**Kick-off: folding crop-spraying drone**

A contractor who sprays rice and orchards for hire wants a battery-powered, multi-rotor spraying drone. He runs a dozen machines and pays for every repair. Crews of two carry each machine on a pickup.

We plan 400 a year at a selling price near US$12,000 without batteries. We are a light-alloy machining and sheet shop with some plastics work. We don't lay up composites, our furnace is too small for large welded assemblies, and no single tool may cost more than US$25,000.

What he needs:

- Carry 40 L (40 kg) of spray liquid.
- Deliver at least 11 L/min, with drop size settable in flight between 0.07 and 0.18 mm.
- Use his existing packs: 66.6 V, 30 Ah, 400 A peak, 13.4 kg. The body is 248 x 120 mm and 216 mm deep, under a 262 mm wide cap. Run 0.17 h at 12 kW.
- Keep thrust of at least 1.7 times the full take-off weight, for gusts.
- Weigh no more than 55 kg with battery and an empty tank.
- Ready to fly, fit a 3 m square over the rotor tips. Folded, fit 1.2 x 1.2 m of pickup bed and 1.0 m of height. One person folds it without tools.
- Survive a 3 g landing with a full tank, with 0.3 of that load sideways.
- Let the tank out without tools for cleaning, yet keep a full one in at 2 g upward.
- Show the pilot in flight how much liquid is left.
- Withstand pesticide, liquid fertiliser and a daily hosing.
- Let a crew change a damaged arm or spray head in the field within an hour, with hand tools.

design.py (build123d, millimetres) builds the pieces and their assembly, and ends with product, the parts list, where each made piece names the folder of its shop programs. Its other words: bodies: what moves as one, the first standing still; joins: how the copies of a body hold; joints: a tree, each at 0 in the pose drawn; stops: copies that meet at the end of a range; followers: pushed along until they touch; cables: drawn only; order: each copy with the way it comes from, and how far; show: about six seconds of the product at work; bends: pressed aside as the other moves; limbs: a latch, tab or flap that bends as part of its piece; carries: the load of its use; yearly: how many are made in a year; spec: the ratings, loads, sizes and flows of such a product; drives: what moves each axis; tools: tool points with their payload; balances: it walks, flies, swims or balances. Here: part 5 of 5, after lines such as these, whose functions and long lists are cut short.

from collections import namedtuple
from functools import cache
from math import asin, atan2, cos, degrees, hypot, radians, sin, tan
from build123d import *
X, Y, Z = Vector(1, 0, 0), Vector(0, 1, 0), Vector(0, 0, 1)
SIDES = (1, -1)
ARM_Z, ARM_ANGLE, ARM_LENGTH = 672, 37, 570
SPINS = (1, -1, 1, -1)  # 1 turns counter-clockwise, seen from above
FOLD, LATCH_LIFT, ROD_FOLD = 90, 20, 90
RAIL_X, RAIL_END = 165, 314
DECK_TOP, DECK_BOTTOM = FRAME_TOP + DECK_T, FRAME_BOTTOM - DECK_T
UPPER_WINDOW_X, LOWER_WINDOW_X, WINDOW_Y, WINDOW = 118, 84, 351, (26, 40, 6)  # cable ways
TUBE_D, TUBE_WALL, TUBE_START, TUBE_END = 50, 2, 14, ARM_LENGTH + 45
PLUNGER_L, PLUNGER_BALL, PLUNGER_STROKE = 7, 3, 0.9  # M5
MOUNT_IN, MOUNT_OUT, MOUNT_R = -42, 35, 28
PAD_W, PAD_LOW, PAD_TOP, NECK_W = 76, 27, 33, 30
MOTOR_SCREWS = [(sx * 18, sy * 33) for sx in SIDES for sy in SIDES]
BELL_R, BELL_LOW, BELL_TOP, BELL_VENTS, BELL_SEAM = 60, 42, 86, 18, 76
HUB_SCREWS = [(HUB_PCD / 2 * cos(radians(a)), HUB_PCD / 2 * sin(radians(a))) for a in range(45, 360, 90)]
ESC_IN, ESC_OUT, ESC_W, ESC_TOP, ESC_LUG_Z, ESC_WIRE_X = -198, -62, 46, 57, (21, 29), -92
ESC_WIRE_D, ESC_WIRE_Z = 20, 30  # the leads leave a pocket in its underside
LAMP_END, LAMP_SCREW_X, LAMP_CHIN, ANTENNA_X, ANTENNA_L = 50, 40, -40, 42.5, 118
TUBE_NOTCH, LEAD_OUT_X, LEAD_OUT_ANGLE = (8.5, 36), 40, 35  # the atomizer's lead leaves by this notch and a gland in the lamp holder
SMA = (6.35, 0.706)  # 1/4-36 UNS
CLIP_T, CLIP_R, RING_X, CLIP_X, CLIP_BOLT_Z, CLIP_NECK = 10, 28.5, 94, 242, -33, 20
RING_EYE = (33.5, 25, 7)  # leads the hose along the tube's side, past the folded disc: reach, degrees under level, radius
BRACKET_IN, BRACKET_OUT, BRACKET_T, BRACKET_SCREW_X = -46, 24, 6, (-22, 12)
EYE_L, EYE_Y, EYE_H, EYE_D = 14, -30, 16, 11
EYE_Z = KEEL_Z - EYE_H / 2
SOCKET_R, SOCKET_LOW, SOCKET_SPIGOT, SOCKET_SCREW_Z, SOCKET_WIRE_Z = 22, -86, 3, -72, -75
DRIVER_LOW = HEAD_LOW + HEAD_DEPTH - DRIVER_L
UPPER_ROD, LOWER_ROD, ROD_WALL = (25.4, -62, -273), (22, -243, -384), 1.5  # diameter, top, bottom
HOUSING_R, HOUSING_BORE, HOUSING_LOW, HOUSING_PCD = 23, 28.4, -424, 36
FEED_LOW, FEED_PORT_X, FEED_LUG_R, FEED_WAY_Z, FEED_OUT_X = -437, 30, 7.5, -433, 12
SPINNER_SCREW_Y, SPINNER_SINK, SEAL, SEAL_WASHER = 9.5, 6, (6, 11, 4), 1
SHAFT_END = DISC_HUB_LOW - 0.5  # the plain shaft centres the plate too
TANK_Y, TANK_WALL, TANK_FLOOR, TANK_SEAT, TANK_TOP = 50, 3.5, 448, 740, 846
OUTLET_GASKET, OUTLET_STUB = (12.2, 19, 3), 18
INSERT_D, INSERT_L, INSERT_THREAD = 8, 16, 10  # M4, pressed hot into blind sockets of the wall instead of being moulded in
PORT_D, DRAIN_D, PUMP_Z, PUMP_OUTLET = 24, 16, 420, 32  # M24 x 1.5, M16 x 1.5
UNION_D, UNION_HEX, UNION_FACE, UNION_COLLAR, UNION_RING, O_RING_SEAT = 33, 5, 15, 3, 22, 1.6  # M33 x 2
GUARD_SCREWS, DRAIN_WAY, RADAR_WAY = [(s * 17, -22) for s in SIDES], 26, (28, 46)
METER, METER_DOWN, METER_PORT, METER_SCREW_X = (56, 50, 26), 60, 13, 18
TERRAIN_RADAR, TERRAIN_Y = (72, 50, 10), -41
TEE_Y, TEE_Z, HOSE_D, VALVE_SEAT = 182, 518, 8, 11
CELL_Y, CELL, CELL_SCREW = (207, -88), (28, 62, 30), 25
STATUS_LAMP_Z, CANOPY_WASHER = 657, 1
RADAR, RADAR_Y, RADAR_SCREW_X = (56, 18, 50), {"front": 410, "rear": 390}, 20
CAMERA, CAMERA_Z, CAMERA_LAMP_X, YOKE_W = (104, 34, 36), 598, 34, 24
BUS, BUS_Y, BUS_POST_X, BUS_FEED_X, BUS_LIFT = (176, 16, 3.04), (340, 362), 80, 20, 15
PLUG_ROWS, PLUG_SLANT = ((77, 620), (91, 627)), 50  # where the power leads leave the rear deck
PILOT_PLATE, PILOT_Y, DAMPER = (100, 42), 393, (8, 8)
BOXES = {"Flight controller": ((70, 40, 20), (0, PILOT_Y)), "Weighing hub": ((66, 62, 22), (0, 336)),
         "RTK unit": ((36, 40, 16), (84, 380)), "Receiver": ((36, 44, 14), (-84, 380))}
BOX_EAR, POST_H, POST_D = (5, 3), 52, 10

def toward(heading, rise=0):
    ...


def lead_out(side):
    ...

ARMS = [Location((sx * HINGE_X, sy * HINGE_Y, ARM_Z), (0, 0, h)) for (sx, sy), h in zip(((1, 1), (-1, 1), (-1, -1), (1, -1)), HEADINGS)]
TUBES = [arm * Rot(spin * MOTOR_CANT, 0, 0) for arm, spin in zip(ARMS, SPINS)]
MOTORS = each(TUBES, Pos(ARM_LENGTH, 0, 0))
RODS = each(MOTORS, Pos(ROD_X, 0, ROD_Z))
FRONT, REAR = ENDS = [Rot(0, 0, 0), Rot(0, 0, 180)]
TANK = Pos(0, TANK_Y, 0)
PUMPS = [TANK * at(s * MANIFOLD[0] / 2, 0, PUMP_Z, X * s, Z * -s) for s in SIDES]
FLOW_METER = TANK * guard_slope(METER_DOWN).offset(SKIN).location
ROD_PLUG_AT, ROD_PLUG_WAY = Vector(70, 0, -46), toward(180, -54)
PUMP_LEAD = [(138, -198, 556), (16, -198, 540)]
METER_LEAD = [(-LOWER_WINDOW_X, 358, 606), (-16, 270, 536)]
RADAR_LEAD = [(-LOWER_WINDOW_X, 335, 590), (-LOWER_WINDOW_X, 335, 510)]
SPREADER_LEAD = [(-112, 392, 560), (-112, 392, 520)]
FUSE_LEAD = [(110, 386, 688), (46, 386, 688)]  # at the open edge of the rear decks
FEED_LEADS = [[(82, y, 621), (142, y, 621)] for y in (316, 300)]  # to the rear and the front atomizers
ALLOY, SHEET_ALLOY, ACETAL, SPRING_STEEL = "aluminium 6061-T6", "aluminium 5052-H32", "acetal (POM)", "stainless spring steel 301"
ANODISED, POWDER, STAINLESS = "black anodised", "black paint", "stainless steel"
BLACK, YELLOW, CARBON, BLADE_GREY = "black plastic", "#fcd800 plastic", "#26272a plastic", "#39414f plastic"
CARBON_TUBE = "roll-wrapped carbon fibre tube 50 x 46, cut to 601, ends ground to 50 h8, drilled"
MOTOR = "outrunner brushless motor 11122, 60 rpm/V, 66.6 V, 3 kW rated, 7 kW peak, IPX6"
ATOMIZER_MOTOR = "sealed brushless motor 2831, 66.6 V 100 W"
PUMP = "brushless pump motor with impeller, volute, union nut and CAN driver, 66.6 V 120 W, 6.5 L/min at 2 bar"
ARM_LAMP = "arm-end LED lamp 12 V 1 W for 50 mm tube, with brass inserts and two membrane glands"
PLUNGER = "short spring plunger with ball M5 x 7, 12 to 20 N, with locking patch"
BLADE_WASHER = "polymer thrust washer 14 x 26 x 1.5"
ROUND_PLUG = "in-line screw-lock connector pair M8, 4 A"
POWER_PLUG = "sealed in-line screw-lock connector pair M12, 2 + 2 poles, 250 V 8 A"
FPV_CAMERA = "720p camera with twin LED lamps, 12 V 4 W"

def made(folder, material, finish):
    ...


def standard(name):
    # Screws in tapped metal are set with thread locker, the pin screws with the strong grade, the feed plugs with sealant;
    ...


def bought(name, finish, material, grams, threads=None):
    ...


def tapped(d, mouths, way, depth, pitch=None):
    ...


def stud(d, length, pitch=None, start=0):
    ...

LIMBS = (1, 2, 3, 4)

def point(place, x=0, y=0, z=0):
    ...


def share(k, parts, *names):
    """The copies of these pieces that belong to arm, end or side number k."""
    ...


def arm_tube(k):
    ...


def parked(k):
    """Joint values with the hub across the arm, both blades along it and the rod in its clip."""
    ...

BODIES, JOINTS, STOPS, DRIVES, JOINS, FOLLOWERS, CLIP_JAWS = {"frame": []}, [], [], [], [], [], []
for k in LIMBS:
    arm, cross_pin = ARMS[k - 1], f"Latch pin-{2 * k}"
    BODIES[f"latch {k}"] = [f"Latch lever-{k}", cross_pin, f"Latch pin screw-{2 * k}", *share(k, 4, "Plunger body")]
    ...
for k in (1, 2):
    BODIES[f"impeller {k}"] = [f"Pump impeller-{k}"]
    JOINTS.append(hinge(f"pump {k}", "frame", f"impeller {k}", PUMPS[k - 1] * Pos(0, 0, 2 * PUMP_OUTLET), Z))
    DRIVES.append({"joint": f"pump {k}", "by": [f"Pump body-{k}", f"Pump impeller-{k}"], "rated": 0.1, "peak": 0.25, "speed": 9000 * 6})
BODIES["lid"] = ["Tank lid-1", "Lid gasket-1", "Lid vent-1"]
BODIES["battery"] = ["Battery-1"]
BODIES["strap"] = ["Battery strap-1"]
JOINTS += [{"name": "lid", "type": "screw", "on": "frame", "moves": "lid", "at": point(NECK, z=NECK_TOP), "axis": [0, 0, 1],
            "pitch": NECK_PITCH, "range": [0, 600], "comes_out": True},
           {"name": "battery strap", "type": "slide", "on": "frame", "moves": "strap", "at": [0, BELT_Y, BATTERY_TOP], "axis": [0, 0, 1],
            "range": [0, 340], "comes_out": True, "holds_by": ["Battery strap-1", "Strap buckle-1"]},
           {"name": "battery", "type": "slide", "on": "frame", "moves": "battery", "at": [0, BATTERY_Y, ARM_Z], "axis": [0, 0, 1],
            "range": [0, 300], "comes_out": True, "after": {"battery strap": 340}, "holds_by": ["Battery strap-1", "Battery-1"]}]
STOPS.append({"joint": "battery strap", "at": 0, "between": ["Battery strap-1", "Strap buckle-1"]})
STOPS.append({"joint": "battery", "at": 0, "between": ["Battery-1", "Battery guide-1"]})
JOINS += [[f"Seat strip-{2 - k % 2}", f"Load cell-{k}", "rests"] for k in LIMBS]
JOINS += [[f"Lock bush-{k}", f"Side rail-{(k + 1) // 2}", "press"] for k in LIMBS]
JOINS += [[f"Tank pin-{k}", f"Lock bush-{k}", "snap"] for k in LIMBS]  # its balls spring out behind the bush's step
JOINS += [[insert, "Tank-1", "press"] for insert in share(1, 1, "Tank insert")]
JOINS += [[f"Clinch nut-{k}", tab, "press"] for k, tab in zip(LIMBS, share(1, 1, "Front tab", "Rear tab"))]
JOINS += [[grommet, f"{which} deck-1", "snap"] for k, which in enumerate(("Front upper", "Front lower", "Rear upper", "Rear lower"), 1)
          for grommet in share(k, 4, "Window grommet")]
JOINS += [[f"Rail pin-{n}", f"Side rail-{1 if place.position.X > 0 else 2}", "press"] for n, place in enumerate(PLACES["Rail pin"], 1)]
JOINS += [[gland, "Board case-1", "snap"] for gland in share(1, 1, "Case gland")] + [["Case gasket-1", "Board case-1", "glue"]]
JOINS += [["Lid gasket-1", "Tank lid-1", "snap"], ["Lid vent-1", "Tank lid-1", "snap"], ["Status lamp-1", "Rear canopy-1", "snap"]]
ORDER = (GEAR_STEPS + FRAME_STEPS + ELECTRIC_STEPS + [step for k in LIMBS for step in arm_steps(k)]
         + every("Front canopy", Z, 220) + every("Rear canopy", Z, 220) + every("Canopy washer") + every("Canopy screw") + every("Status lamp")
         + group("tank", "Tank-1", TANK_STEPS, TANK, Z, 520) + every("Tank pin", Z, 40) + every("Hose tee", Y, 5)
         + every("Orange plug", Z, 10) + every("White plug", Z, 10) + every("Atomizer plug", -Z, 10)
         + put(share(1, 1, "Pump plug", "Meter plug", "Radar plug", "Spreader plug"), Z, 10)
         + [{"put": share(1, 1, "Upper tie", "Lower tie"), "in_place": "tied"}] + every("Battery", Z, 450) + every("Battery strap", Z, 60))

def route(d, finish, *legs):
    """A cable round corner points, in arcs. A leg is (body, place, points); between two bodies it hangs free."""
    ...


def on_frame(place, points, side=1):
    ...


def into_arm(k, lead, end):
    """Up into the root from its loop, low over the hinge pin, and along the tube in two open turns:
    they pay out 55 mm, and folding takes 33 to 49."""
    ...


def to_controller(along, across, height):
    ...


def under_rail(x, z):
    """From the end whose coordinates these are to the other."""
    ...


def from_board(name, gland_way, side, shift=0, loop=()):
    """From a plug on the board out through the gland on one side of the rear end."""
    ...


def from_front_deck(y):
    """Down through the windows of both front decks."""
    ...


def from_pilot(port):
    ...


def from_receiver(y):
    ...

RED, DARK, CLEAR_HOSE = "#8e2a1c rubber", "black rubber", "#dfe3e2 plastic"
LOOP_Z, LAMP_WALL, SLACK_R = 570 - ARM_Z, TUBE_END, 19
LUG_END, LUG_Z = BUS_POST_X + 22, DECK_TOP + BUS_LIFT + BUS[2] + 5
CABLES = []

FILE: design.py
for k in LIMBS:
    front, spin, motor, rod_place = k < 3, SPINS[k - 1], MOTORS[k - 1], RODS[k - 1]
    side = 1 if k in (1, 4) else -1  # the arm's side in the frame; the rear end's own x runs the other way
    for y, colour, hand in zip(BUS_Y, (RED, DARK), SIDES):  # in braided sleeve
        x, z = PLUG_ROWS[front]
        lane = y + (3 if front else -3)
        down = [(LUG_END, lane, LUG_Z), (UPPER_WINDOW_X + 2, lane, LUG_Z), (UPPER_WINDOW_X + 2, lane, 688), (x, y, 656), (x, y, z),
                tuple(Vector(x, y, z) + toward(0, -PLUG_SLANT) * 66)]
        CABLES.append(route(5.5, colour, on_frame(REAR, down + under_rail(RAIL_X - 9 * hand, 630) * front, -side),
                            *into_arm(k, (3.5, 3.5 * hand, 1, 36 * hand - 90), to_controller(1.5, 3.5 * hand, -8))))
    gland, plug = X * (ARM_LENGTH + LEAD_OUT_X), ROD_PLUG_AT - Y * 12 * spin
    inside, outside = (gland + lead_out(-spin) * r for r in (4, 44))
    CABLES += [
        route(4, DARK, on_frame(FRONT, from_pilot(front) + from_front_deck(339.5 + 4.5 * front) + under_rail(RAIL_X - 2, 633) * (not front), side),
              *into_arm(k, (-3, 3.5 * spin, 6.5, 90 - 72 * spin), to_controller(-5, 0, 4))),
        route(4, DARK, from_board(f"atomizer {k}", "front arm" if front else "rear arm", -side),
              on_frame(REAR, FEED_LEADS[front] + (under_rail(RAIL_X + 2.5, 633) if front else [(156, 316, 575)]), -side),
              *into_arm(k, (-3, -3.5 * spin, 6.5, 90 + 72 * spin), [(500, -14 * spin, 0), tuple(inside - X * 50), tuple(inside), tuple(outside), tuple(outside + (20, 0, -12))]),
              (f"rod {k}", rod_place, [tuple(plug - ROD_PLUG_WAY * 24), tuple(plug + ROD_PLUG_WAY * 38),
                                       (SOCKET_R + 6, 0, SOCKET_WIRE_Z), (-2, 0, SOCKET_WIRE_Z), (-2, 0, DRIVER_LOW)])),
        route(4, DARK, (f"rod {k}", rod_place, [(0, 5, DRIVER_LOW), (0, 5, HOUSING_LOW + 31)])),
        route(2.5, DARK, (f"arm {k}", motor, [(ESC_WIRE_X + 6.5, 0, ESC_WIRE_Z), (ESC_WIRE_X + 6.5, 0, 8), (LAMP_WALL - ARM_LENGTH, 0, 8)])),
        *[route(4, DARK, (f"arm {k}", motor, [(ESC_OUT, y, PAD_TOP + 3), (-43, y, PAD_TOP + 3)])) for y in (-7, 0, 7)]]
    rail_loop = [(150, TANK_Y + TEE_Y, TEE_Z), (178, 150, 545), (200, 140, 660), (226, 215, 672)] if front else \
                [(150, TANK_Y - TEE_Y, TEE_Z), (178, -50, 545), (200, -50, 665), (226, -215, 672)]
    tie_x, (eye_y, eye_z, _) = UPPER_ROD[0] / 2 + HOSE_D / 2, toward(180 + RING_EYE[1]) * RING_EYE[0]
    CABLES.append(route(
        HOSE_D, CLEAR_HOSE,
        on_frame(FRONT, [(4, *rail_loop[0][1:])] + rail_loop + [(250, 290 if front else -290, 668)], side), ("frame", ARMS[k - 1], [(-15, -44 * spin, -10)]),
        (f"arm {k}", TUBES[k - 1], [(30, -40 * spin, -16), (RING_X - 20, eye_y * spin, eye_z), (RING_X + 45, eye_y * spin, eye_z), (CLIP_X - 25, 0, EYE_Z),
                                    (CLIP_X + 40, 0, EYE_Z), (420, EYE_Y, EYE_Z), (ARM_LENGTH + BRACKET_IN + EYE_L + 2, EYE_Y, EYE_Z)]),
        (f"rod {k}", rod_place, [(38, -24, -60), (38, -24, -95), (tie_x, 0, -150), (tie_x, 0, -330), (FEED_PORT_X, 0, -380), (FEED_PORT_X, 0, HOUSING_LOW + VALVE_SEAT + 1)])))
for k, side in ((1, 1), (3, -1)):  # coaxial leads of the link antennas
    start, antenna_x = [(-84, 400, 719), (-84, 400, 742)] + [(60, 360, 748)] * (k == 1), ARM_LENGTH + ANTENNA_X
    CABLES.append(route(2, DARK, on_frame(FRONT, start), on_frame(FRONT, from_front_deck(367) + under_rail(RAIL_X, 624) * (k == 3), side),
                        *into_arm(k, (-7.5, 0, 11, 90), [(440, 13, 10), (520, 13, 4), (antenna_x, 4, 2), (antenna_x, 0, -20), (antenna_x, 0, LAMP_CHIN + 6)])))
for n, side in enumerate(SIDES):
    hub_x, (_, hub_y), z = BOXES["Weighing hub"][0][0] / 2 + 8, BOXES["Weighing hub"][1], DECK_TOP + 11
    wall = RAIL_X - CELL[0] / 2
    meter_end, level = METER[0] / 2 + 4, METER[2] / 2
    to_bar = [(46, 356, 672), *FUSE_LEAD[::-1]] * (n == 0) + [(110, BUS_Y[n], 688), (110, BUS_Y[n], LUG_Z - 3), (LUG_END, BUS_Y[n], LUG_Z - 3)]
    CABLES += [
        route(3, DARK, on_frame(FRONT, [(hub_x, hub_y + 15, z), (70, hub_y + 15, z), (174, 300, z + 2), (174, CELL_Y[0] + CELL[1] / 2, z + 2)], side)),
        route(3, DARK, on_frame(FRONT, [(hub_x, hub_y - 15, z), (70, hub_y - 15, z), (wall - 3, 270, z), (wall - 3, 150, z), (wall + 5, 110, z),
                                        (wall + 5, CELL_Y[1] + CELL[1] / 2, z)], side)),
        route(4, (RED, DARK)[n], from_board("supply", "supply", side, -2.5 * side, [(-24, 346, 634), (-14, 320, 626)] * n),
              on_frame(REAR, [(75, WINDOW_Y, 618), (75, WINDOW_Y, 660)] + to_bar, side)),
        route(4, DARK, from_board(f"pump {n + 1}", "pump", -side), on_frame(REAR, [(84, 316, 600), (138, 290, 580)], -side),
              on_frame(TANK, PUMP_LEAD + [(16, -155, 530), (16, -118, 480), (108, -60, PUMP_Z), (108, -22, PUMP_Z)], side)),
        route(4, DARK, from_board(f"avionics {n + 1}", "avionics", -side), on_frame(REAR, [(84, 306, 608)] + under_rail(RAIL_X - 2, 628.5), -side),
              on_frame(FRONT, (from_pilot(4) + from_front_deck(348.5))[::-1], side)),
        route(HOSE_D, CLEAR_HOSE, ("frame", PUMPS[n], [(0, 28, PUMP_OUTLET), (0, 48, PUMP_OUTLET)]),
              on_frame(FLOW_METER, [(76, METER_PORT * -side, level), (meter_end, METER_PORT * -side, level)], side)),
        route(3, DARK, on_frame(FRONT, from_pilot(6) + [(72, 407, 742), (72, 385, 742), (72, 385, 720 + side)], side)),  # RTK unit, receiver
        route(2, DARK, on_frame(FRONT, [(84, 380 + 8 * side, 721), (84, 380 + 8 * side, 744), (side * 104, 352, 748), (side * 132, 352, 748), (side * 132, 352, DECK_TOP + POST_H)]))]
CABLES += [
    route(HOSE_D, CLEAR_HOSE, on_frame(FLOW_METER, [(meter_end, METER_PORT, level), (76, METER_PORT, level)]),
          on_frame(TANK, [(76, 96, 478), (0, 104, 478), (0, 134, TEE_Z - 6), (0, 152, TEE_Z), (0, TEE_Y - 8, TEE_Z)])),
    route(HOSE_D, CLEAR_HOSE, on_frame(FLOW_METER, [(-meter_end, -METER_PORT, level), (-102, -METER_PORT, level)]),
          on_frame(TANK, [(-102, 28, 384), (-102, -28, 384), (-102, -85, 430), (0, -95, 440), (0, -132, TEE_Z - 12), (0, -150, TEE_Z), (0, 8 - TEE_Y, TEE_Z)])),
    route(3, DARK, on_frame(FRONT, [(0, 382, 736), (0, 382, 752), (0, 284, 752), (0, 284, 716), (0, 302, 716)])),  # weighing hub
    route(3, DARK, on_frame(FRONT, from_pilot(5) + [(UPPER_WINDOW_X, 363, 738), (UPPER_WINDOW_X, 363, 676), (60, 410, 670), (RADAR[0] / 2, 410, 670)])),  # front radar
    route(4, DARK, on_frame(FRONT, from_receiver(392) + from_front_deck(363)[:-1] + [(LOWER_WINDOW_X, 363, 540), (20, 370, 540), (20, 370, CAMERA_Z), (20, 393, CAMERA_Z)], -1)),
    route(4, DARK, on_frame(FRONT, from_pilot(5) + from_front_deck(358)[:-1], -1), on_frame(FRONT, METER_LEAD),
          on_frame(TANK, [(-16, 155, 530), (-16, 140, 490)]), on_frame(FLOW_METER, [(-16, 45, 20), (-16, METER[1] / 2, 20)])),
    route(3, DARK, on_frame(FRONT, from_pilot(2) + from_front_deck(335)[:-1], -1), on_frame(FRONT, RADAR_LEAD[1:]),
          on_frame(TANK, [(14, 220, 536), (14, 155, 530), (14, 118, 480), (*RADAR_WAY, 436), (*RADAR_WAY, 376), (RADAR_WAY[0], 0, 382),
                          (RADAR_WAY[0], TERRAIN_Y + TERRAIN_RADAR[1] / 2, 382)])),
    route(4, DARK, on_frame(FRONT, from_pilot(3) + [(112, 352, 738), (112, 352, 688), (77, 352, 660), (77, 352, 622), (77, 392, 600)], -1),
          on_frame(FRONT, [(*SPREADER_LEAD[0][:2], 590), SPREADER_LEAD[1]])),
    route(3, DARK, on_frame(FRONT, from_pilot(2) + from_front_deck(335) + under_rail(RAIL_X + 2.5, 628.5)),  # rear radar
          on_frame(REAR, [(84, 320, 570), (84, WINDOW_Y, 590), (84, WINDOW_Y, 656), (50, RADAR_Y["rear"], 666), (RADAR[0] / 2, RADAR_Y["rear"], 666)], -1)),
    route(4, DARK, on_frame(FRONT, from_receiver(384) + from_front_deck(353) + under_rail(RAIL_X + 2.5, 628.5), -1),  # rear camera
          on_frame(REAR, [(84, 345, 566), (20, 352, 566), (20, 352, CAMERA_Z), (20, 373, CAMERA_Z)])),
    route(2, DARK, on_frame(FRONT, from_pilot(3) + from_front_deck(353) + under_rail(RAIL_X, 624)),  # status lamp
          on_frame(REAR, [(89, 320, 576), (89, WINDOW_Y, 590), (89, WINDOW_Y, 660), (40, 402, 697), (0, 402, 697), (0, 402, STATUS_LAMP_Z)], -1))]


def all_limbs(values):
    return {name: value for k in LIMBS for name, value in values(k).items()}


SHOW = [{"move": all_limbs(lambda k: {**parked(k), f"latch {k}": LATCH_LIFT}), "seconds": 1},
        {"move": all_limbs(lambda k: {f"arm fold {k}": FOLD}), "seconds": 1},
        {"move": all_limbs(lambda k: {f"arm fold {k}": 0}), "seconds": 1},
        {"move": all_limbs(lambda k: dict.fromkeys([*parked(k), f"latch {k}"], 0)), "seconds": 1},
        {"light": True, "seconds": 0.3},
        {"move": {**all_limbs(lambda k: {f"rotor {k}": 1080 * SPINS[k - 1], f"atomizer {k}": 1440}), "pump 1": 1440, "pump 2": 1440},
         "seconds": 3, "steady": True}]

product = {
    "name": "40 L folding agricultural spraying quadcopter",
    "yearly": 400,
    "pieces": {
        "Skid": made("skid", ALLOY, POWDER),
        "Cross brace": made("cross_brace", ALLOY, POWDER),
        "Leg saddle": made("leg_saddle", ALLOY, POWDER),
        "Leg plug": bought("ribbed tube plug for 30 x 2 tube", BLACK, "LDPE", 4),
        "Right fork": made("right_fork", "PA6-GF30", BLACK),
        "Left fork": made("left_fork", "PA6-GF30", BLACK),
        "Fork pad": {"bought": "FOOT 10x3"},
        "Fork lip": bought("rubber cord 14 mm, 70 Shore A, cut to 20", "black rubber", "rubber EPDM", 3.5),
        "Fork sleeve": bought("spacer sleeve 6 x 4.3 x 27", "aluminium", ALLOY, 1),
        "Fork bolt": standard("ISO7380 M4x35"),
        "Fork nut": standard("ISO10511 M4"),
        "Side rail": made("side_rail", ALLOY, ANODISED),
        "Leg sleeve": bought("spacer sleeve 8 x 5.3 x 33", "aluminium", ALLOY, 2.5),
        "Battery guide": made("battery_guide", ACETAL, BLACK),
        "Tank guide": made("tank_guide", ACETAL, BLACK),
        "Leg bolt": standard("ISO7380 M5x50"),
        "Leg nut": standard("ISO7040 M5"),
        "Guide bolt": standard("ISO7380 M5x45"),
        "Guide nut": standard("ISO7040 M5"),
        "End beam": made("end_beam", ALLOY, ANODISED),
        "Front lower deck": made("front_lower_deck", ALLOY, ANODISED),
        "Rear lower deck": made("rear_lower_deck", ALLOY, ANODISED),
        "Front upper deck": made("front_upper_deck", ALLOY, ANODISED),
        "Rear upper deck": made("rear_upper_deck", ALLOY, ANODISED),
        "Window grommet": bought("oblong grommet for a 26 x 40 opening in 3 mm sheet", "black rubber", "rubber EPDM", 1.5),
        "Deck sleeve": bought("spacer sleeve 10 x 6.3 x 59.5", "aluminium", ALLOY, 7.6),
        "Deck bolt": standard("ISO4762 M6x75"),
        "Deck nut": standard("ISO7040 M6"),
        "Arm root": made("arm_root", ALLOY, ANODISED),
        "Top dowel": bought("slotted spring pin ISO 8752 8 x 12", STAINLESS, SPRING_STEEL, 2.7),
        "Bottom dowel": bought("slotted spring pin ISO 8752 8 x 12", STAINLESS, SPRING_STEEL, 2.7),
        "Rail pin": bought("slotted spring pin ISO 8752 8 x 10", STAINLESS, SPRING_STEEL, 2.2),
        "Root grommet": bought("ribbed push-in grommet for a 24 mm hole", "black rubber", "rubber EPDM", 3),
        "Root top screw": standard("ISO7380 M6x12"),
        "Root bottom screw": standard("ISO7380 M6x12"),
        "Arm sleeve": made("arm_sleeve", ALLOY, ANODISED),
        "Sleeve grommet": bought("oblong grommet for a 26 x 20 opening in a 4 mm wall", "black rubber", "rubber EPDM", 1.1),
        "Hinge bush": bought("flanged polymer plain bearing 8 x 10 x 10 (iglidur GFM-0810-10)", "dark grey plastic", "PA6-GF30", 0.6),
        "Hinge pin": made("hinge_pin", "stainless steel 420", STAINLESS),
        "Hinge pin screw": standard("ISO7380 M5x8"),
        "Plunger body": bought(PLUNGER, "blackened steel", "stainless steel 303", 0.7, stud(5, -PLUNGER_L)),
        "Plunger ball": bought(PLUNGER, STAINLESS, "stainless steel 420", 0.1),
        "Latch lever": made("latch_lever", ALLOY, ANODISED),
        "Latch pin": made("latch_pin", "stainless steel 420", STAINLESS),
        "Latch pin screw": standard("ISO7380 M4x6"),
        "Wave washer": standard("DIN137 M6"),
        "CCW arm tube": bought(CARBON_TUBE, CARBON, "carbon fibre", 280),
        "CW arm tube": bought(CARBON_TUBE + ", holes mirrored", CARBON, "carbon fibre", 280),
        "Sleeve clamp screw": standard("ISO4762 M4x16"),
        "Sleeve lock screw": standard("ISO4762 M4x6"),
        "Hose ring": made("hose_ring", ACETAL, BLACK),
        "Rod clip": made("rod_clip", ACETAL, BLACK),
        "Clip bolt": standard("ISO4762 M3x25"),
        "Clip nut": standard("ISO10511 M3"),
        "Motor mount": made("motor_mount", ALLOY, ANODISED),
        "Mount clamp screw": standard("ISO4762 M4x16"),
        "Mount lock screw": standard("ISO7380 M4x6"),
        "Motor base": bought(MOTOR, ANODISED, "aluminium", 190, tapped(4, [(x, y, PAD_TOP) for x, y in MOTOR_SCREWS], Z, 8)),
        "Motor stator": bought(MOTOR, "copper", "copper", 820),
        "Motor bearing outer ring": bought(MOTOR, "steel", "steel", 20),
        "Motor bearing inner ring": bought(MOTOR, "steel", "steel", 10),
        "Motor bell": bought(MOTOR, ANODISED, "aluminium", 470, tapped(4, [(x, y, BELL_TOP) for x, y in HUB_SCREWS], -Z, 9)),
        "Motor screw": standard("ISO4762 M4x12"),
        "Tube grommet": bought("push-in grommet for a 20 mm hole", "black rubber", "rubber EPDM", 1),
        "Speed controller": bought("potted FOC speed controller 18S 80 V, 60 A, 150 A peak, CAN and PWM", ANODISED, "aluminium", 380),
        "Controller saddle": made("controller_saddle", ALLOY, ANODISED),
        "Saddle screw": standard("ISO4762 M4x16"),
        "Lamp holder": bought(ARM_LAMP, BLACK, "PC", 30, tapped(3, [(LAMP_SCREW_X, y, 0) for y in (-MOUNT_R, TUBE_D / 2)], Y, 3)
                              + tapped(SMA[0], [(ANTENNA_X, 0, LAMP_CHIN)], Z, 8, SMA[1])),
        "Red lens": bought(ARM_LAMP, "#ff6a5e plastic", "PC", 15),
        "Green lens": bought(ARM_LAMP, "#8fdca0 plastic", "PC", 15),
        "Lamp screw": standard("ISO7380 M3x5"),
        "Link antenna": bought("2.4 GHz whip antenna, SMA", BLACK, "TPE", 15, stud(SMA[0], 6, SMA[1])),
        "Rotor hub": made("rotor_hub", "aluminium 7075-T6", ANODISED),
        "Hub screw": standard("ISO4762 M4x16"),
        "Pivot bush": made("pivot_bush", "stainless steel 420", STAINLESS),
        "Lower blade washer": bought(BLADE_WASHER, "white plastic", "PA6", 0.9),
        "CCW blade": bought("folding propeller blade 48 x 17.5 inch, CCW", BLADE_GREY, "carbon fibre", 190),
        "CW blade": bought("folding propeller blade 48 x 17.5 inch, CW", BLADE_GREY, "carbon fibre", 190),
        "Upper blade washer": bought(BLADE_WASHER, "white plastic", "PA6", 0.9),
        "Blade spring": standard("DIN137 M14"),
        "Hub strap": made("hub_strap", "aluminium 7075-T6", ANODISED),
        "Wedge washer": bought("wedge-locking washer pair DIN 25201, 8.7 x 13.5 x 2.5", "black zinc steel", "steel", 1.5),
        "Blade bolt": {"bought": "ISO7380 M8x35", "finish": "black zinc steel"},  # class 10.9
        "Rod bracket": made("rod_bracket", ALLOY, ANODISED),
        "Bracket screw": standard("ISO4762 M5x16"),
        "Eye bush": bought("snap-in bush for an 11 mm hole", "black rubber", "TPE", 0.7),
        "Tooth washer": bought("serrated lock washer DIN 6798 A 6.4", STAINLESS, SPRING_STEEL, 0.3),
        "Rod bolt": standard("ISO4762 M6x40"),
        "Clamp lever": made("clamp_lever", ALLOY, ANODISED),
        "Rod head": made("rod_head", ALLOY, ANODISED),
        "Atomizer driver": bought("potted sensorless brushless driver 80 V 5 A, CAN", BLACK, "epoxy", 35),
        "Rod socket": made("rod_socket", ALLOY, ANODISED),
        "Flange screw": standard("ISO4762 M3x30"),
        "Socket set screw": standard("ISO4026 M5x10"),
        "Cable bush": bought("push-in grommet for an 8 mm hole", "black rubber", "rubber EPDM", 0.5),
        "Upper rod": made("upper_rod", ALLOY, ANODISED),
        "Lower rod": made("lower_rod", ALLOY, ANODISED),
        "Rod pin": bought("slotted spring pin ISO 8752 3 x 24", STAINLESS, SPRING_STEEL, 0.8),

        "Atomizer cap": made("atomizer_cap", ALLOY, ANODISED),
        "Cap set screw": standard("ISO4026 M3x5"),
        "Atomizer housing": made("atomizer_housing", ALLOY, ANODISED),
        "Housing screw": standard("ISO4762 M3x50"),
        "Feed plate": made("feed_plate", ALLOY, ANODISED),
        "Feed plug": standard("ISO4026 M4x4"),
        "Drip valve": bought("anti-drip check valve, 8 mm push-in to M6 with sealing ring, opens at 0.3 bar", STAINLESS, "stainless steel 316", 16, stud(6, -6)),
        "Shaft seal": bought("rotary lip seal 6 x 11 x 4, FKM", "black rubber", "rubber FKM", 0.6),
        "Atomizer stator": bought(ATOMIZER_MOTOR, "steel", "steel", 65, tapped(3, [(0, s * SPINNER_SCREW_Y, 0) for s in SIDES], Z, 5.5)),
        "Atomizer rotor": bought(ATOMIZER_MOTOR, STAINLESS, "stainless steel 316", 30, stud(4, -7, start=SHAFT_END - HOUSING_LOW)),
        "Sealing washer": bought("soft aluminium sealing washer 3 x 6 x 1", "aluminium", "aluminium 1050-H14", 0.06),
        "Atomizer motor screw": standard("ISO4762 M3x12"),
        "Atomizer disc": made("atomizer_disc", ACETAL, "#33363d plastic"),
        "Disc plate": made("disc_plate", "stainless steel 316", STAINLESS),
        "Disc screw": standard("TAPPING 2.2x4.5"),
        "Disc nut": standard("ISO10511 M4"),
        "Load cell": bought("button load cell module 50 kg, 5 V", ANODISED, "aluminium", 90),
        "Load cell screw": standard("ISO4762 M3x10"),
        "Cable clamp": bought("screw-on nylon cable saddle", BLACK, "PA6", 3),
        "Cable clamp screw": standard("ISO7380 M3x6"),
        "Tank": made("tank", "HDPE", "#f1f0ec plastic"),
        "Tank insert": bought("blind knurled and barbed heat-set insert M4, 8 x 15.5", "brass", "brass", 5.7, tapped(4, [(0, 0, 0)], Z, INSERT_THREAD)),
        "Seat strip": made("seat_strip", SHEET_ALLOY, ANODISED),
        "Strip screw": standard("ISO7380 M4x10"),
        "Tank lid": made("tank_lid", "PP", BLACK),
        "Lid gasket": made("lid_gasket", "foam", "black rubber"),
        "Lid vent": bought("snap-in tank breather valve for a 10 mm hole, 20 L/min", "white plastic", "TPE", 0.6),
        "Filler strainer": bought("basket strainer for a 176 mm tank mouth", "white plastic", "PP", 80),
        "Outlet strainer": bought("tank outlet strainer M24 x 1.5", BLACK, "PP-GF30", 18, stud(PORT_D, -OUTLET_STUB)),
        "Outlet gasket": made("outlet_gasket", "rubber FKM", "black rubber"),
        "Manifold": made("manifold", ACETAL, BLACK),
        "Drain plug": bought("wing drain plug M16 x 1.5", BLACK, "PP", 5, stud(DRAIN_D, -12)),
        "Drain O-ring": {"bought": "ORING 16x2", "material": "rubber FKM"},
        "Union nipple": bought("union nipple M24 x 1.5 to M33 x 2", BLACK, "PP-GF30", 16, stud(PORT_D, -12) + stud(UNION_D, UNION_FACE - UNION_HEX, start=UNION_HEX)),
        "Union O-ring": {"bought": "ORING 22x2", "material": "rubber FKM"},
        "Union nut": bought(PUMP, BLACK, "PPS-GF40", 20, tapped(UNION_D, [(0, 0, UNION_HEX + 1)], Z, UNION_FACE - UNION_HEX)),
        "Pump body": bought(PUMP, BLACK, "PPS-GF40", 270),
        "Pump impeller": bought(PUMP, "white plastic", "PPS-GF40", 80),
        "Pump O-ring": {"bought": "ORING 24x2", "material": "rubber FKM"},
        "Pump guard": made("pump_guard", "ASA", BLACK),
        "Hanger screw": standard("ISO7380 M4x10"),
        "Flow meter": bought("twin-channel ultrasonic flow meter 12 V, 2 x 8 L/min", BLACK, "PP", 110, tapped(4, [(s * METER_SCREW_X, 0, 0) for s in SIDES], Z, 8)),
        "Flow meter screw": standard("ISO7380 M4x8"),
        "Terrain radar": bought("terrain-following radar 24 GHz, 12 V 2 W", "dark grey plastic", "PC", 70),
        "Guard screw": standard("ISO4762 M4x16"),
        "Hose tee": bought("push-in tee for 8 mm hose", "white plastic", ACETAL, 9),
        "Battery": bought("smart lithium battery 18S 66.6 V 30 Ah, 400 A peak, with BMS protection, thermistors, fuse and power switch", "#a39d94 paint", "aluminium", 13400),
        "Battery socket": bought("battery socket with floating blades, 80 V 300 A, 500 A peak", BLACK, "PA6-GF30 V0", 190,
                                 tapped(5, [(s * BUS_FEED_X, y, BUS_LIFT) for s, y in zip(SIDES, BUS_Y)], -Z, 10)),
        "Battery socket screw": standard("ISO4762 M3x8"),
        "Battery strap": bought("adjustable polypropylene strap 25 mm with a side-release clip at each end, 500 N", BLACK, "PP", 18),
        "Strap buckle": bought("screw-on side-release buckle for 25 mm strap, 500 N", BLACK, ACETAL, 7),
        "Strap screw": standard("ISO7380 M3x6"),
        "Bus insulator": bought("standoff insulator M5 x 15", "#8c2a1e plastic", "bakelite", 8, stud(5, -10) + tapped(5, [(0, 0, BUS_LIFT)], -Z, 9)),
        "Insulator nut": standard("ISO7040 M5"),
        "Bus bar": made("bus_bar", "copper", "tin"),
        "Cable lug": bought("crimp ring terminal 16 mm2, M5", "copper", "copper", 9),
        "Bus screw": standard("ISO7380 M5x12"),
        "Bus hood": made("bus_hood", "PC-ABS V0", BLACK),
        "Hood screw": standard("ISO7380 M3x6"),
        "Board case": made("board_case", "PC-ABS V0", BLACK),
        "Case gland": bought("split five-way sealing grommet for a 20 mm hole, IP66", "black rubber", "rubber EPDM", 2.5),
        "Case gasket": made("case_gasket", "foam", "black rubber"),
        "Case screw": standard("ISO4762 M3x8"),
        "Power board": made("power_board", "FR4", "green"),
        "Board screw": standard("TAPPING 2.9x6.5"),
        "Damper": bought("anti-vibration mount 8 x 8, M3 male-female", "black rubber", "steel", 2, stud(3, -4) + tapped(3, [(0, 0, DAMPER[1])], -Z, 3.5)),
        "Controller plate": made("controller_plate", ALLOY, ANODISED),
        "Damper screw": standard("ISO7380 M3x6"),
        "Flight controller": bought("agricultural flight controller with IMU, barometer, two CAN buses and two supply inputs, 12 V 3 W", "dark grey paint", "aluminium", 90),
        "Weighing hub": bought("four-channel weighing hub, CAN, 12 V 1 W", BLACK, "ABS", 95),
        "RTK unit": bought("dual-antenna RTK receiver 12 V 1.5 W", "dark grey paint", "aluminium", 45),
        "Receiver": bought("2.4 GHz control and video link, air unit, 12 V 4 W", "dark grey paint", "aluminium", 50),
        "Module screw": standard("ISO7380 M3x6"),
        "Antenna post": made("antenna_post", ALLOY, ANODISED),
        "Post screw": standard("ISO7380 M4x10"),
        "RTK antenna": bought("helical GNSS antenna, M4 stud", BLACK, "ABS", 20, stud(4, -6)),
        "Obstacle radar": bought("obstacle radar 77 GHz, 12 V 2 W", BLACK, "PC", 85, tapped(4, [(s * RADAR_SCREW_X, 0, 0) for s in SIDES], Z, 9)),
        "Camera yoke": made("camera_yoke", SHEET_ALLOY, ANODISED),
        "Radar screw": standard("ISO7380 M4x12"),
        "Camera": bought(FPV_CAMERA, BLACK, "aluminium", 110, tapped(4, [(x, 0, 0) for x in (-CAMERA[0] / 2, CAMERA[0] / 2 - 8)], X, 8)),
        "Camera lamp": bought(FPV_CAMERA, "#f6f2dc plastic", "PC", 2),
        "Camera bolt": bought(FPV_CAMERA, STAINLESS, "stainless steel 304", 0.3),
        "Camera screw": standard("ISO7380 M4x8"),
        "Front tab": made("front_tab", SHEET_ALLOY, ANODISED),
        "Rear tab": made("rear_tab", SHEET_ALLOY, ANODISED),
        "Tab screw": standard("ISO7380 M3x6"),
        "Clinch nut": standard("CLINCH M3"),
        "Front canopy": made("front_canopy", "ASA", YELLOW),
        "Rear canopy": made("rear_canopy", "ASA", YELLOW),
        "Canopy washer": bought("sealing washer 3 x 6 x 1", "#b08a00 rubber", "silicone", 0.03),
        "Canopy screw": standard("ISO7380 M3x8"),
        "Status lamp": bought("snap-in LED indicator 12 V 20 mA for a 6 mm hole", "#b08a00 plastic", "PC", 1),
        "Orange plug": bought("in-line bullet connector pair AS150, plus, 150 A", "#e8632a plastic", "PA6", 14),
        "White plug": bought("in-line bullet connector pair AS150, minus, 150 A", "white plastic", "PA6", 14),
        "Atomizer plug": bought(POWER_PLUG, BLACK, "PA6", 14),
        "Feed lead plug": bought(POWER_PLUG, BLACK, "PA6", 14),
        "Feed fuse": bought("sealed in-line fuse holder with fuse 30 A, 125 V DC", BLACK, "PA6", 12),
        "Pump plug": bought(POWER_PLUG, "white plastic", "PA6", 14),
        "Meter plug": bought(ROUND_PLUG, BLACK, "PA6", 8),
        "Radar plug": bought(ROUND_PLUG, "#12b58c plastic", "PA6", 8),
        "Spreader plug": bought("screw-lock cable socket M12 with cap", "#1f5fd0 plastic", "PA6", 12),
        "Upper tie": bought("cable tie 2.5 x 150", BLACK, "PA6", 0.3),
        "Lower tie": bought("cable tie 2.5 x 120", BLACK, "PA6", 0.3),
        "Lock bush": made("lock_bush", ALLOY, ANODISED),
        "Tank pin": bought("self-locking ball-lock pin 6 x 25 with push button, stainless, black head", "blackened steel", "stainless steel 17-4PH", 19),
    },
    "bodies": BODIES,
    "joins": JOINS,
    "joints": JOINTS,
    "stops": STOPS,
    "limbs": CLIP_JAWS,
    "followers": FOLLOWERS,
    "bends": [[pad, arm_tube(k)] for k in LIMBS for pad in share(k, 4, "Fork pad", "Fork lip")],
    "drives": DRIVES,
    "tools": [{"on": "Tank-1", "at": [0, TANK_Y, ARM_Z], "payload_kg": 40}],
    "balances": True,  # it flies
    # 66.6 V, 180 A in hover, 400 A peak: battery (switch, fuse and protection inside) > socket > two bus bars > a pair of 10 AWG leads to
    #   each speed controller > three phases to its motor. The handset's disarm stops the drives; the battery's button cuts their supply.
    # 66.6 V, 10 A, 24 A peak: bus bars > 30 A fuse > power board > a 5 A fuse for each of two pumps (drivers inside) and four atomizer
    #   drivers > atomizer motors. A short in a wet drive opens its own fuse only.
    # 12 V, 4 x 1 A, from converters on the power board, each behind a 1 A fuse of its own. Two leads, one under each rail, take two each
    #   to the flight controller. A and C (0.85 A, either alone is enough): flight controller > RTK unit, receiver, weighing hub, flow meter.
    #   B (0.55 A): three radars and the status lamp. D (0.7 A): receiver > both cameras. Each arm lamp is fed by its speed controller.
    # 5 V: weighing hub > four load cells. Signals run in the same leads: CAN to each speed controller, radar and the spreader's socket;
    #   a second CAN through the board to each spray drive, which reports speed and faults; video from both cameras to the receiver.
    # Liquid: tank > strainer > manifold > two pumps > flow meter > two tees > four drip valves > feed plates > discs.
    "cables": CABLES,
    "order": ORDER,  # each lead is drawn in, with its plugs, before the piece that covers it
    "show": SHOW,
    "carries": [{"on": ["Tank-1"], "newtons": 392}],
    "spec": {"grams": 48430, "volts": 66.6, "watts": 12000, "run_hours": 0.17,
             "loads": [{"on": "Rotor hub-1", "newtons": 430, "way": [0, 0, 1]}],
             "flows": [{"of": "water", "bar": 2, "in": point(RODS[0], FEED_PORT_X, 0, HOUSING_LOW + VALVE_SEAT), "out": point(RODS[0], FEED_OUT_X, 0, FEED_LOW + 1), "bore": 3}]},
}
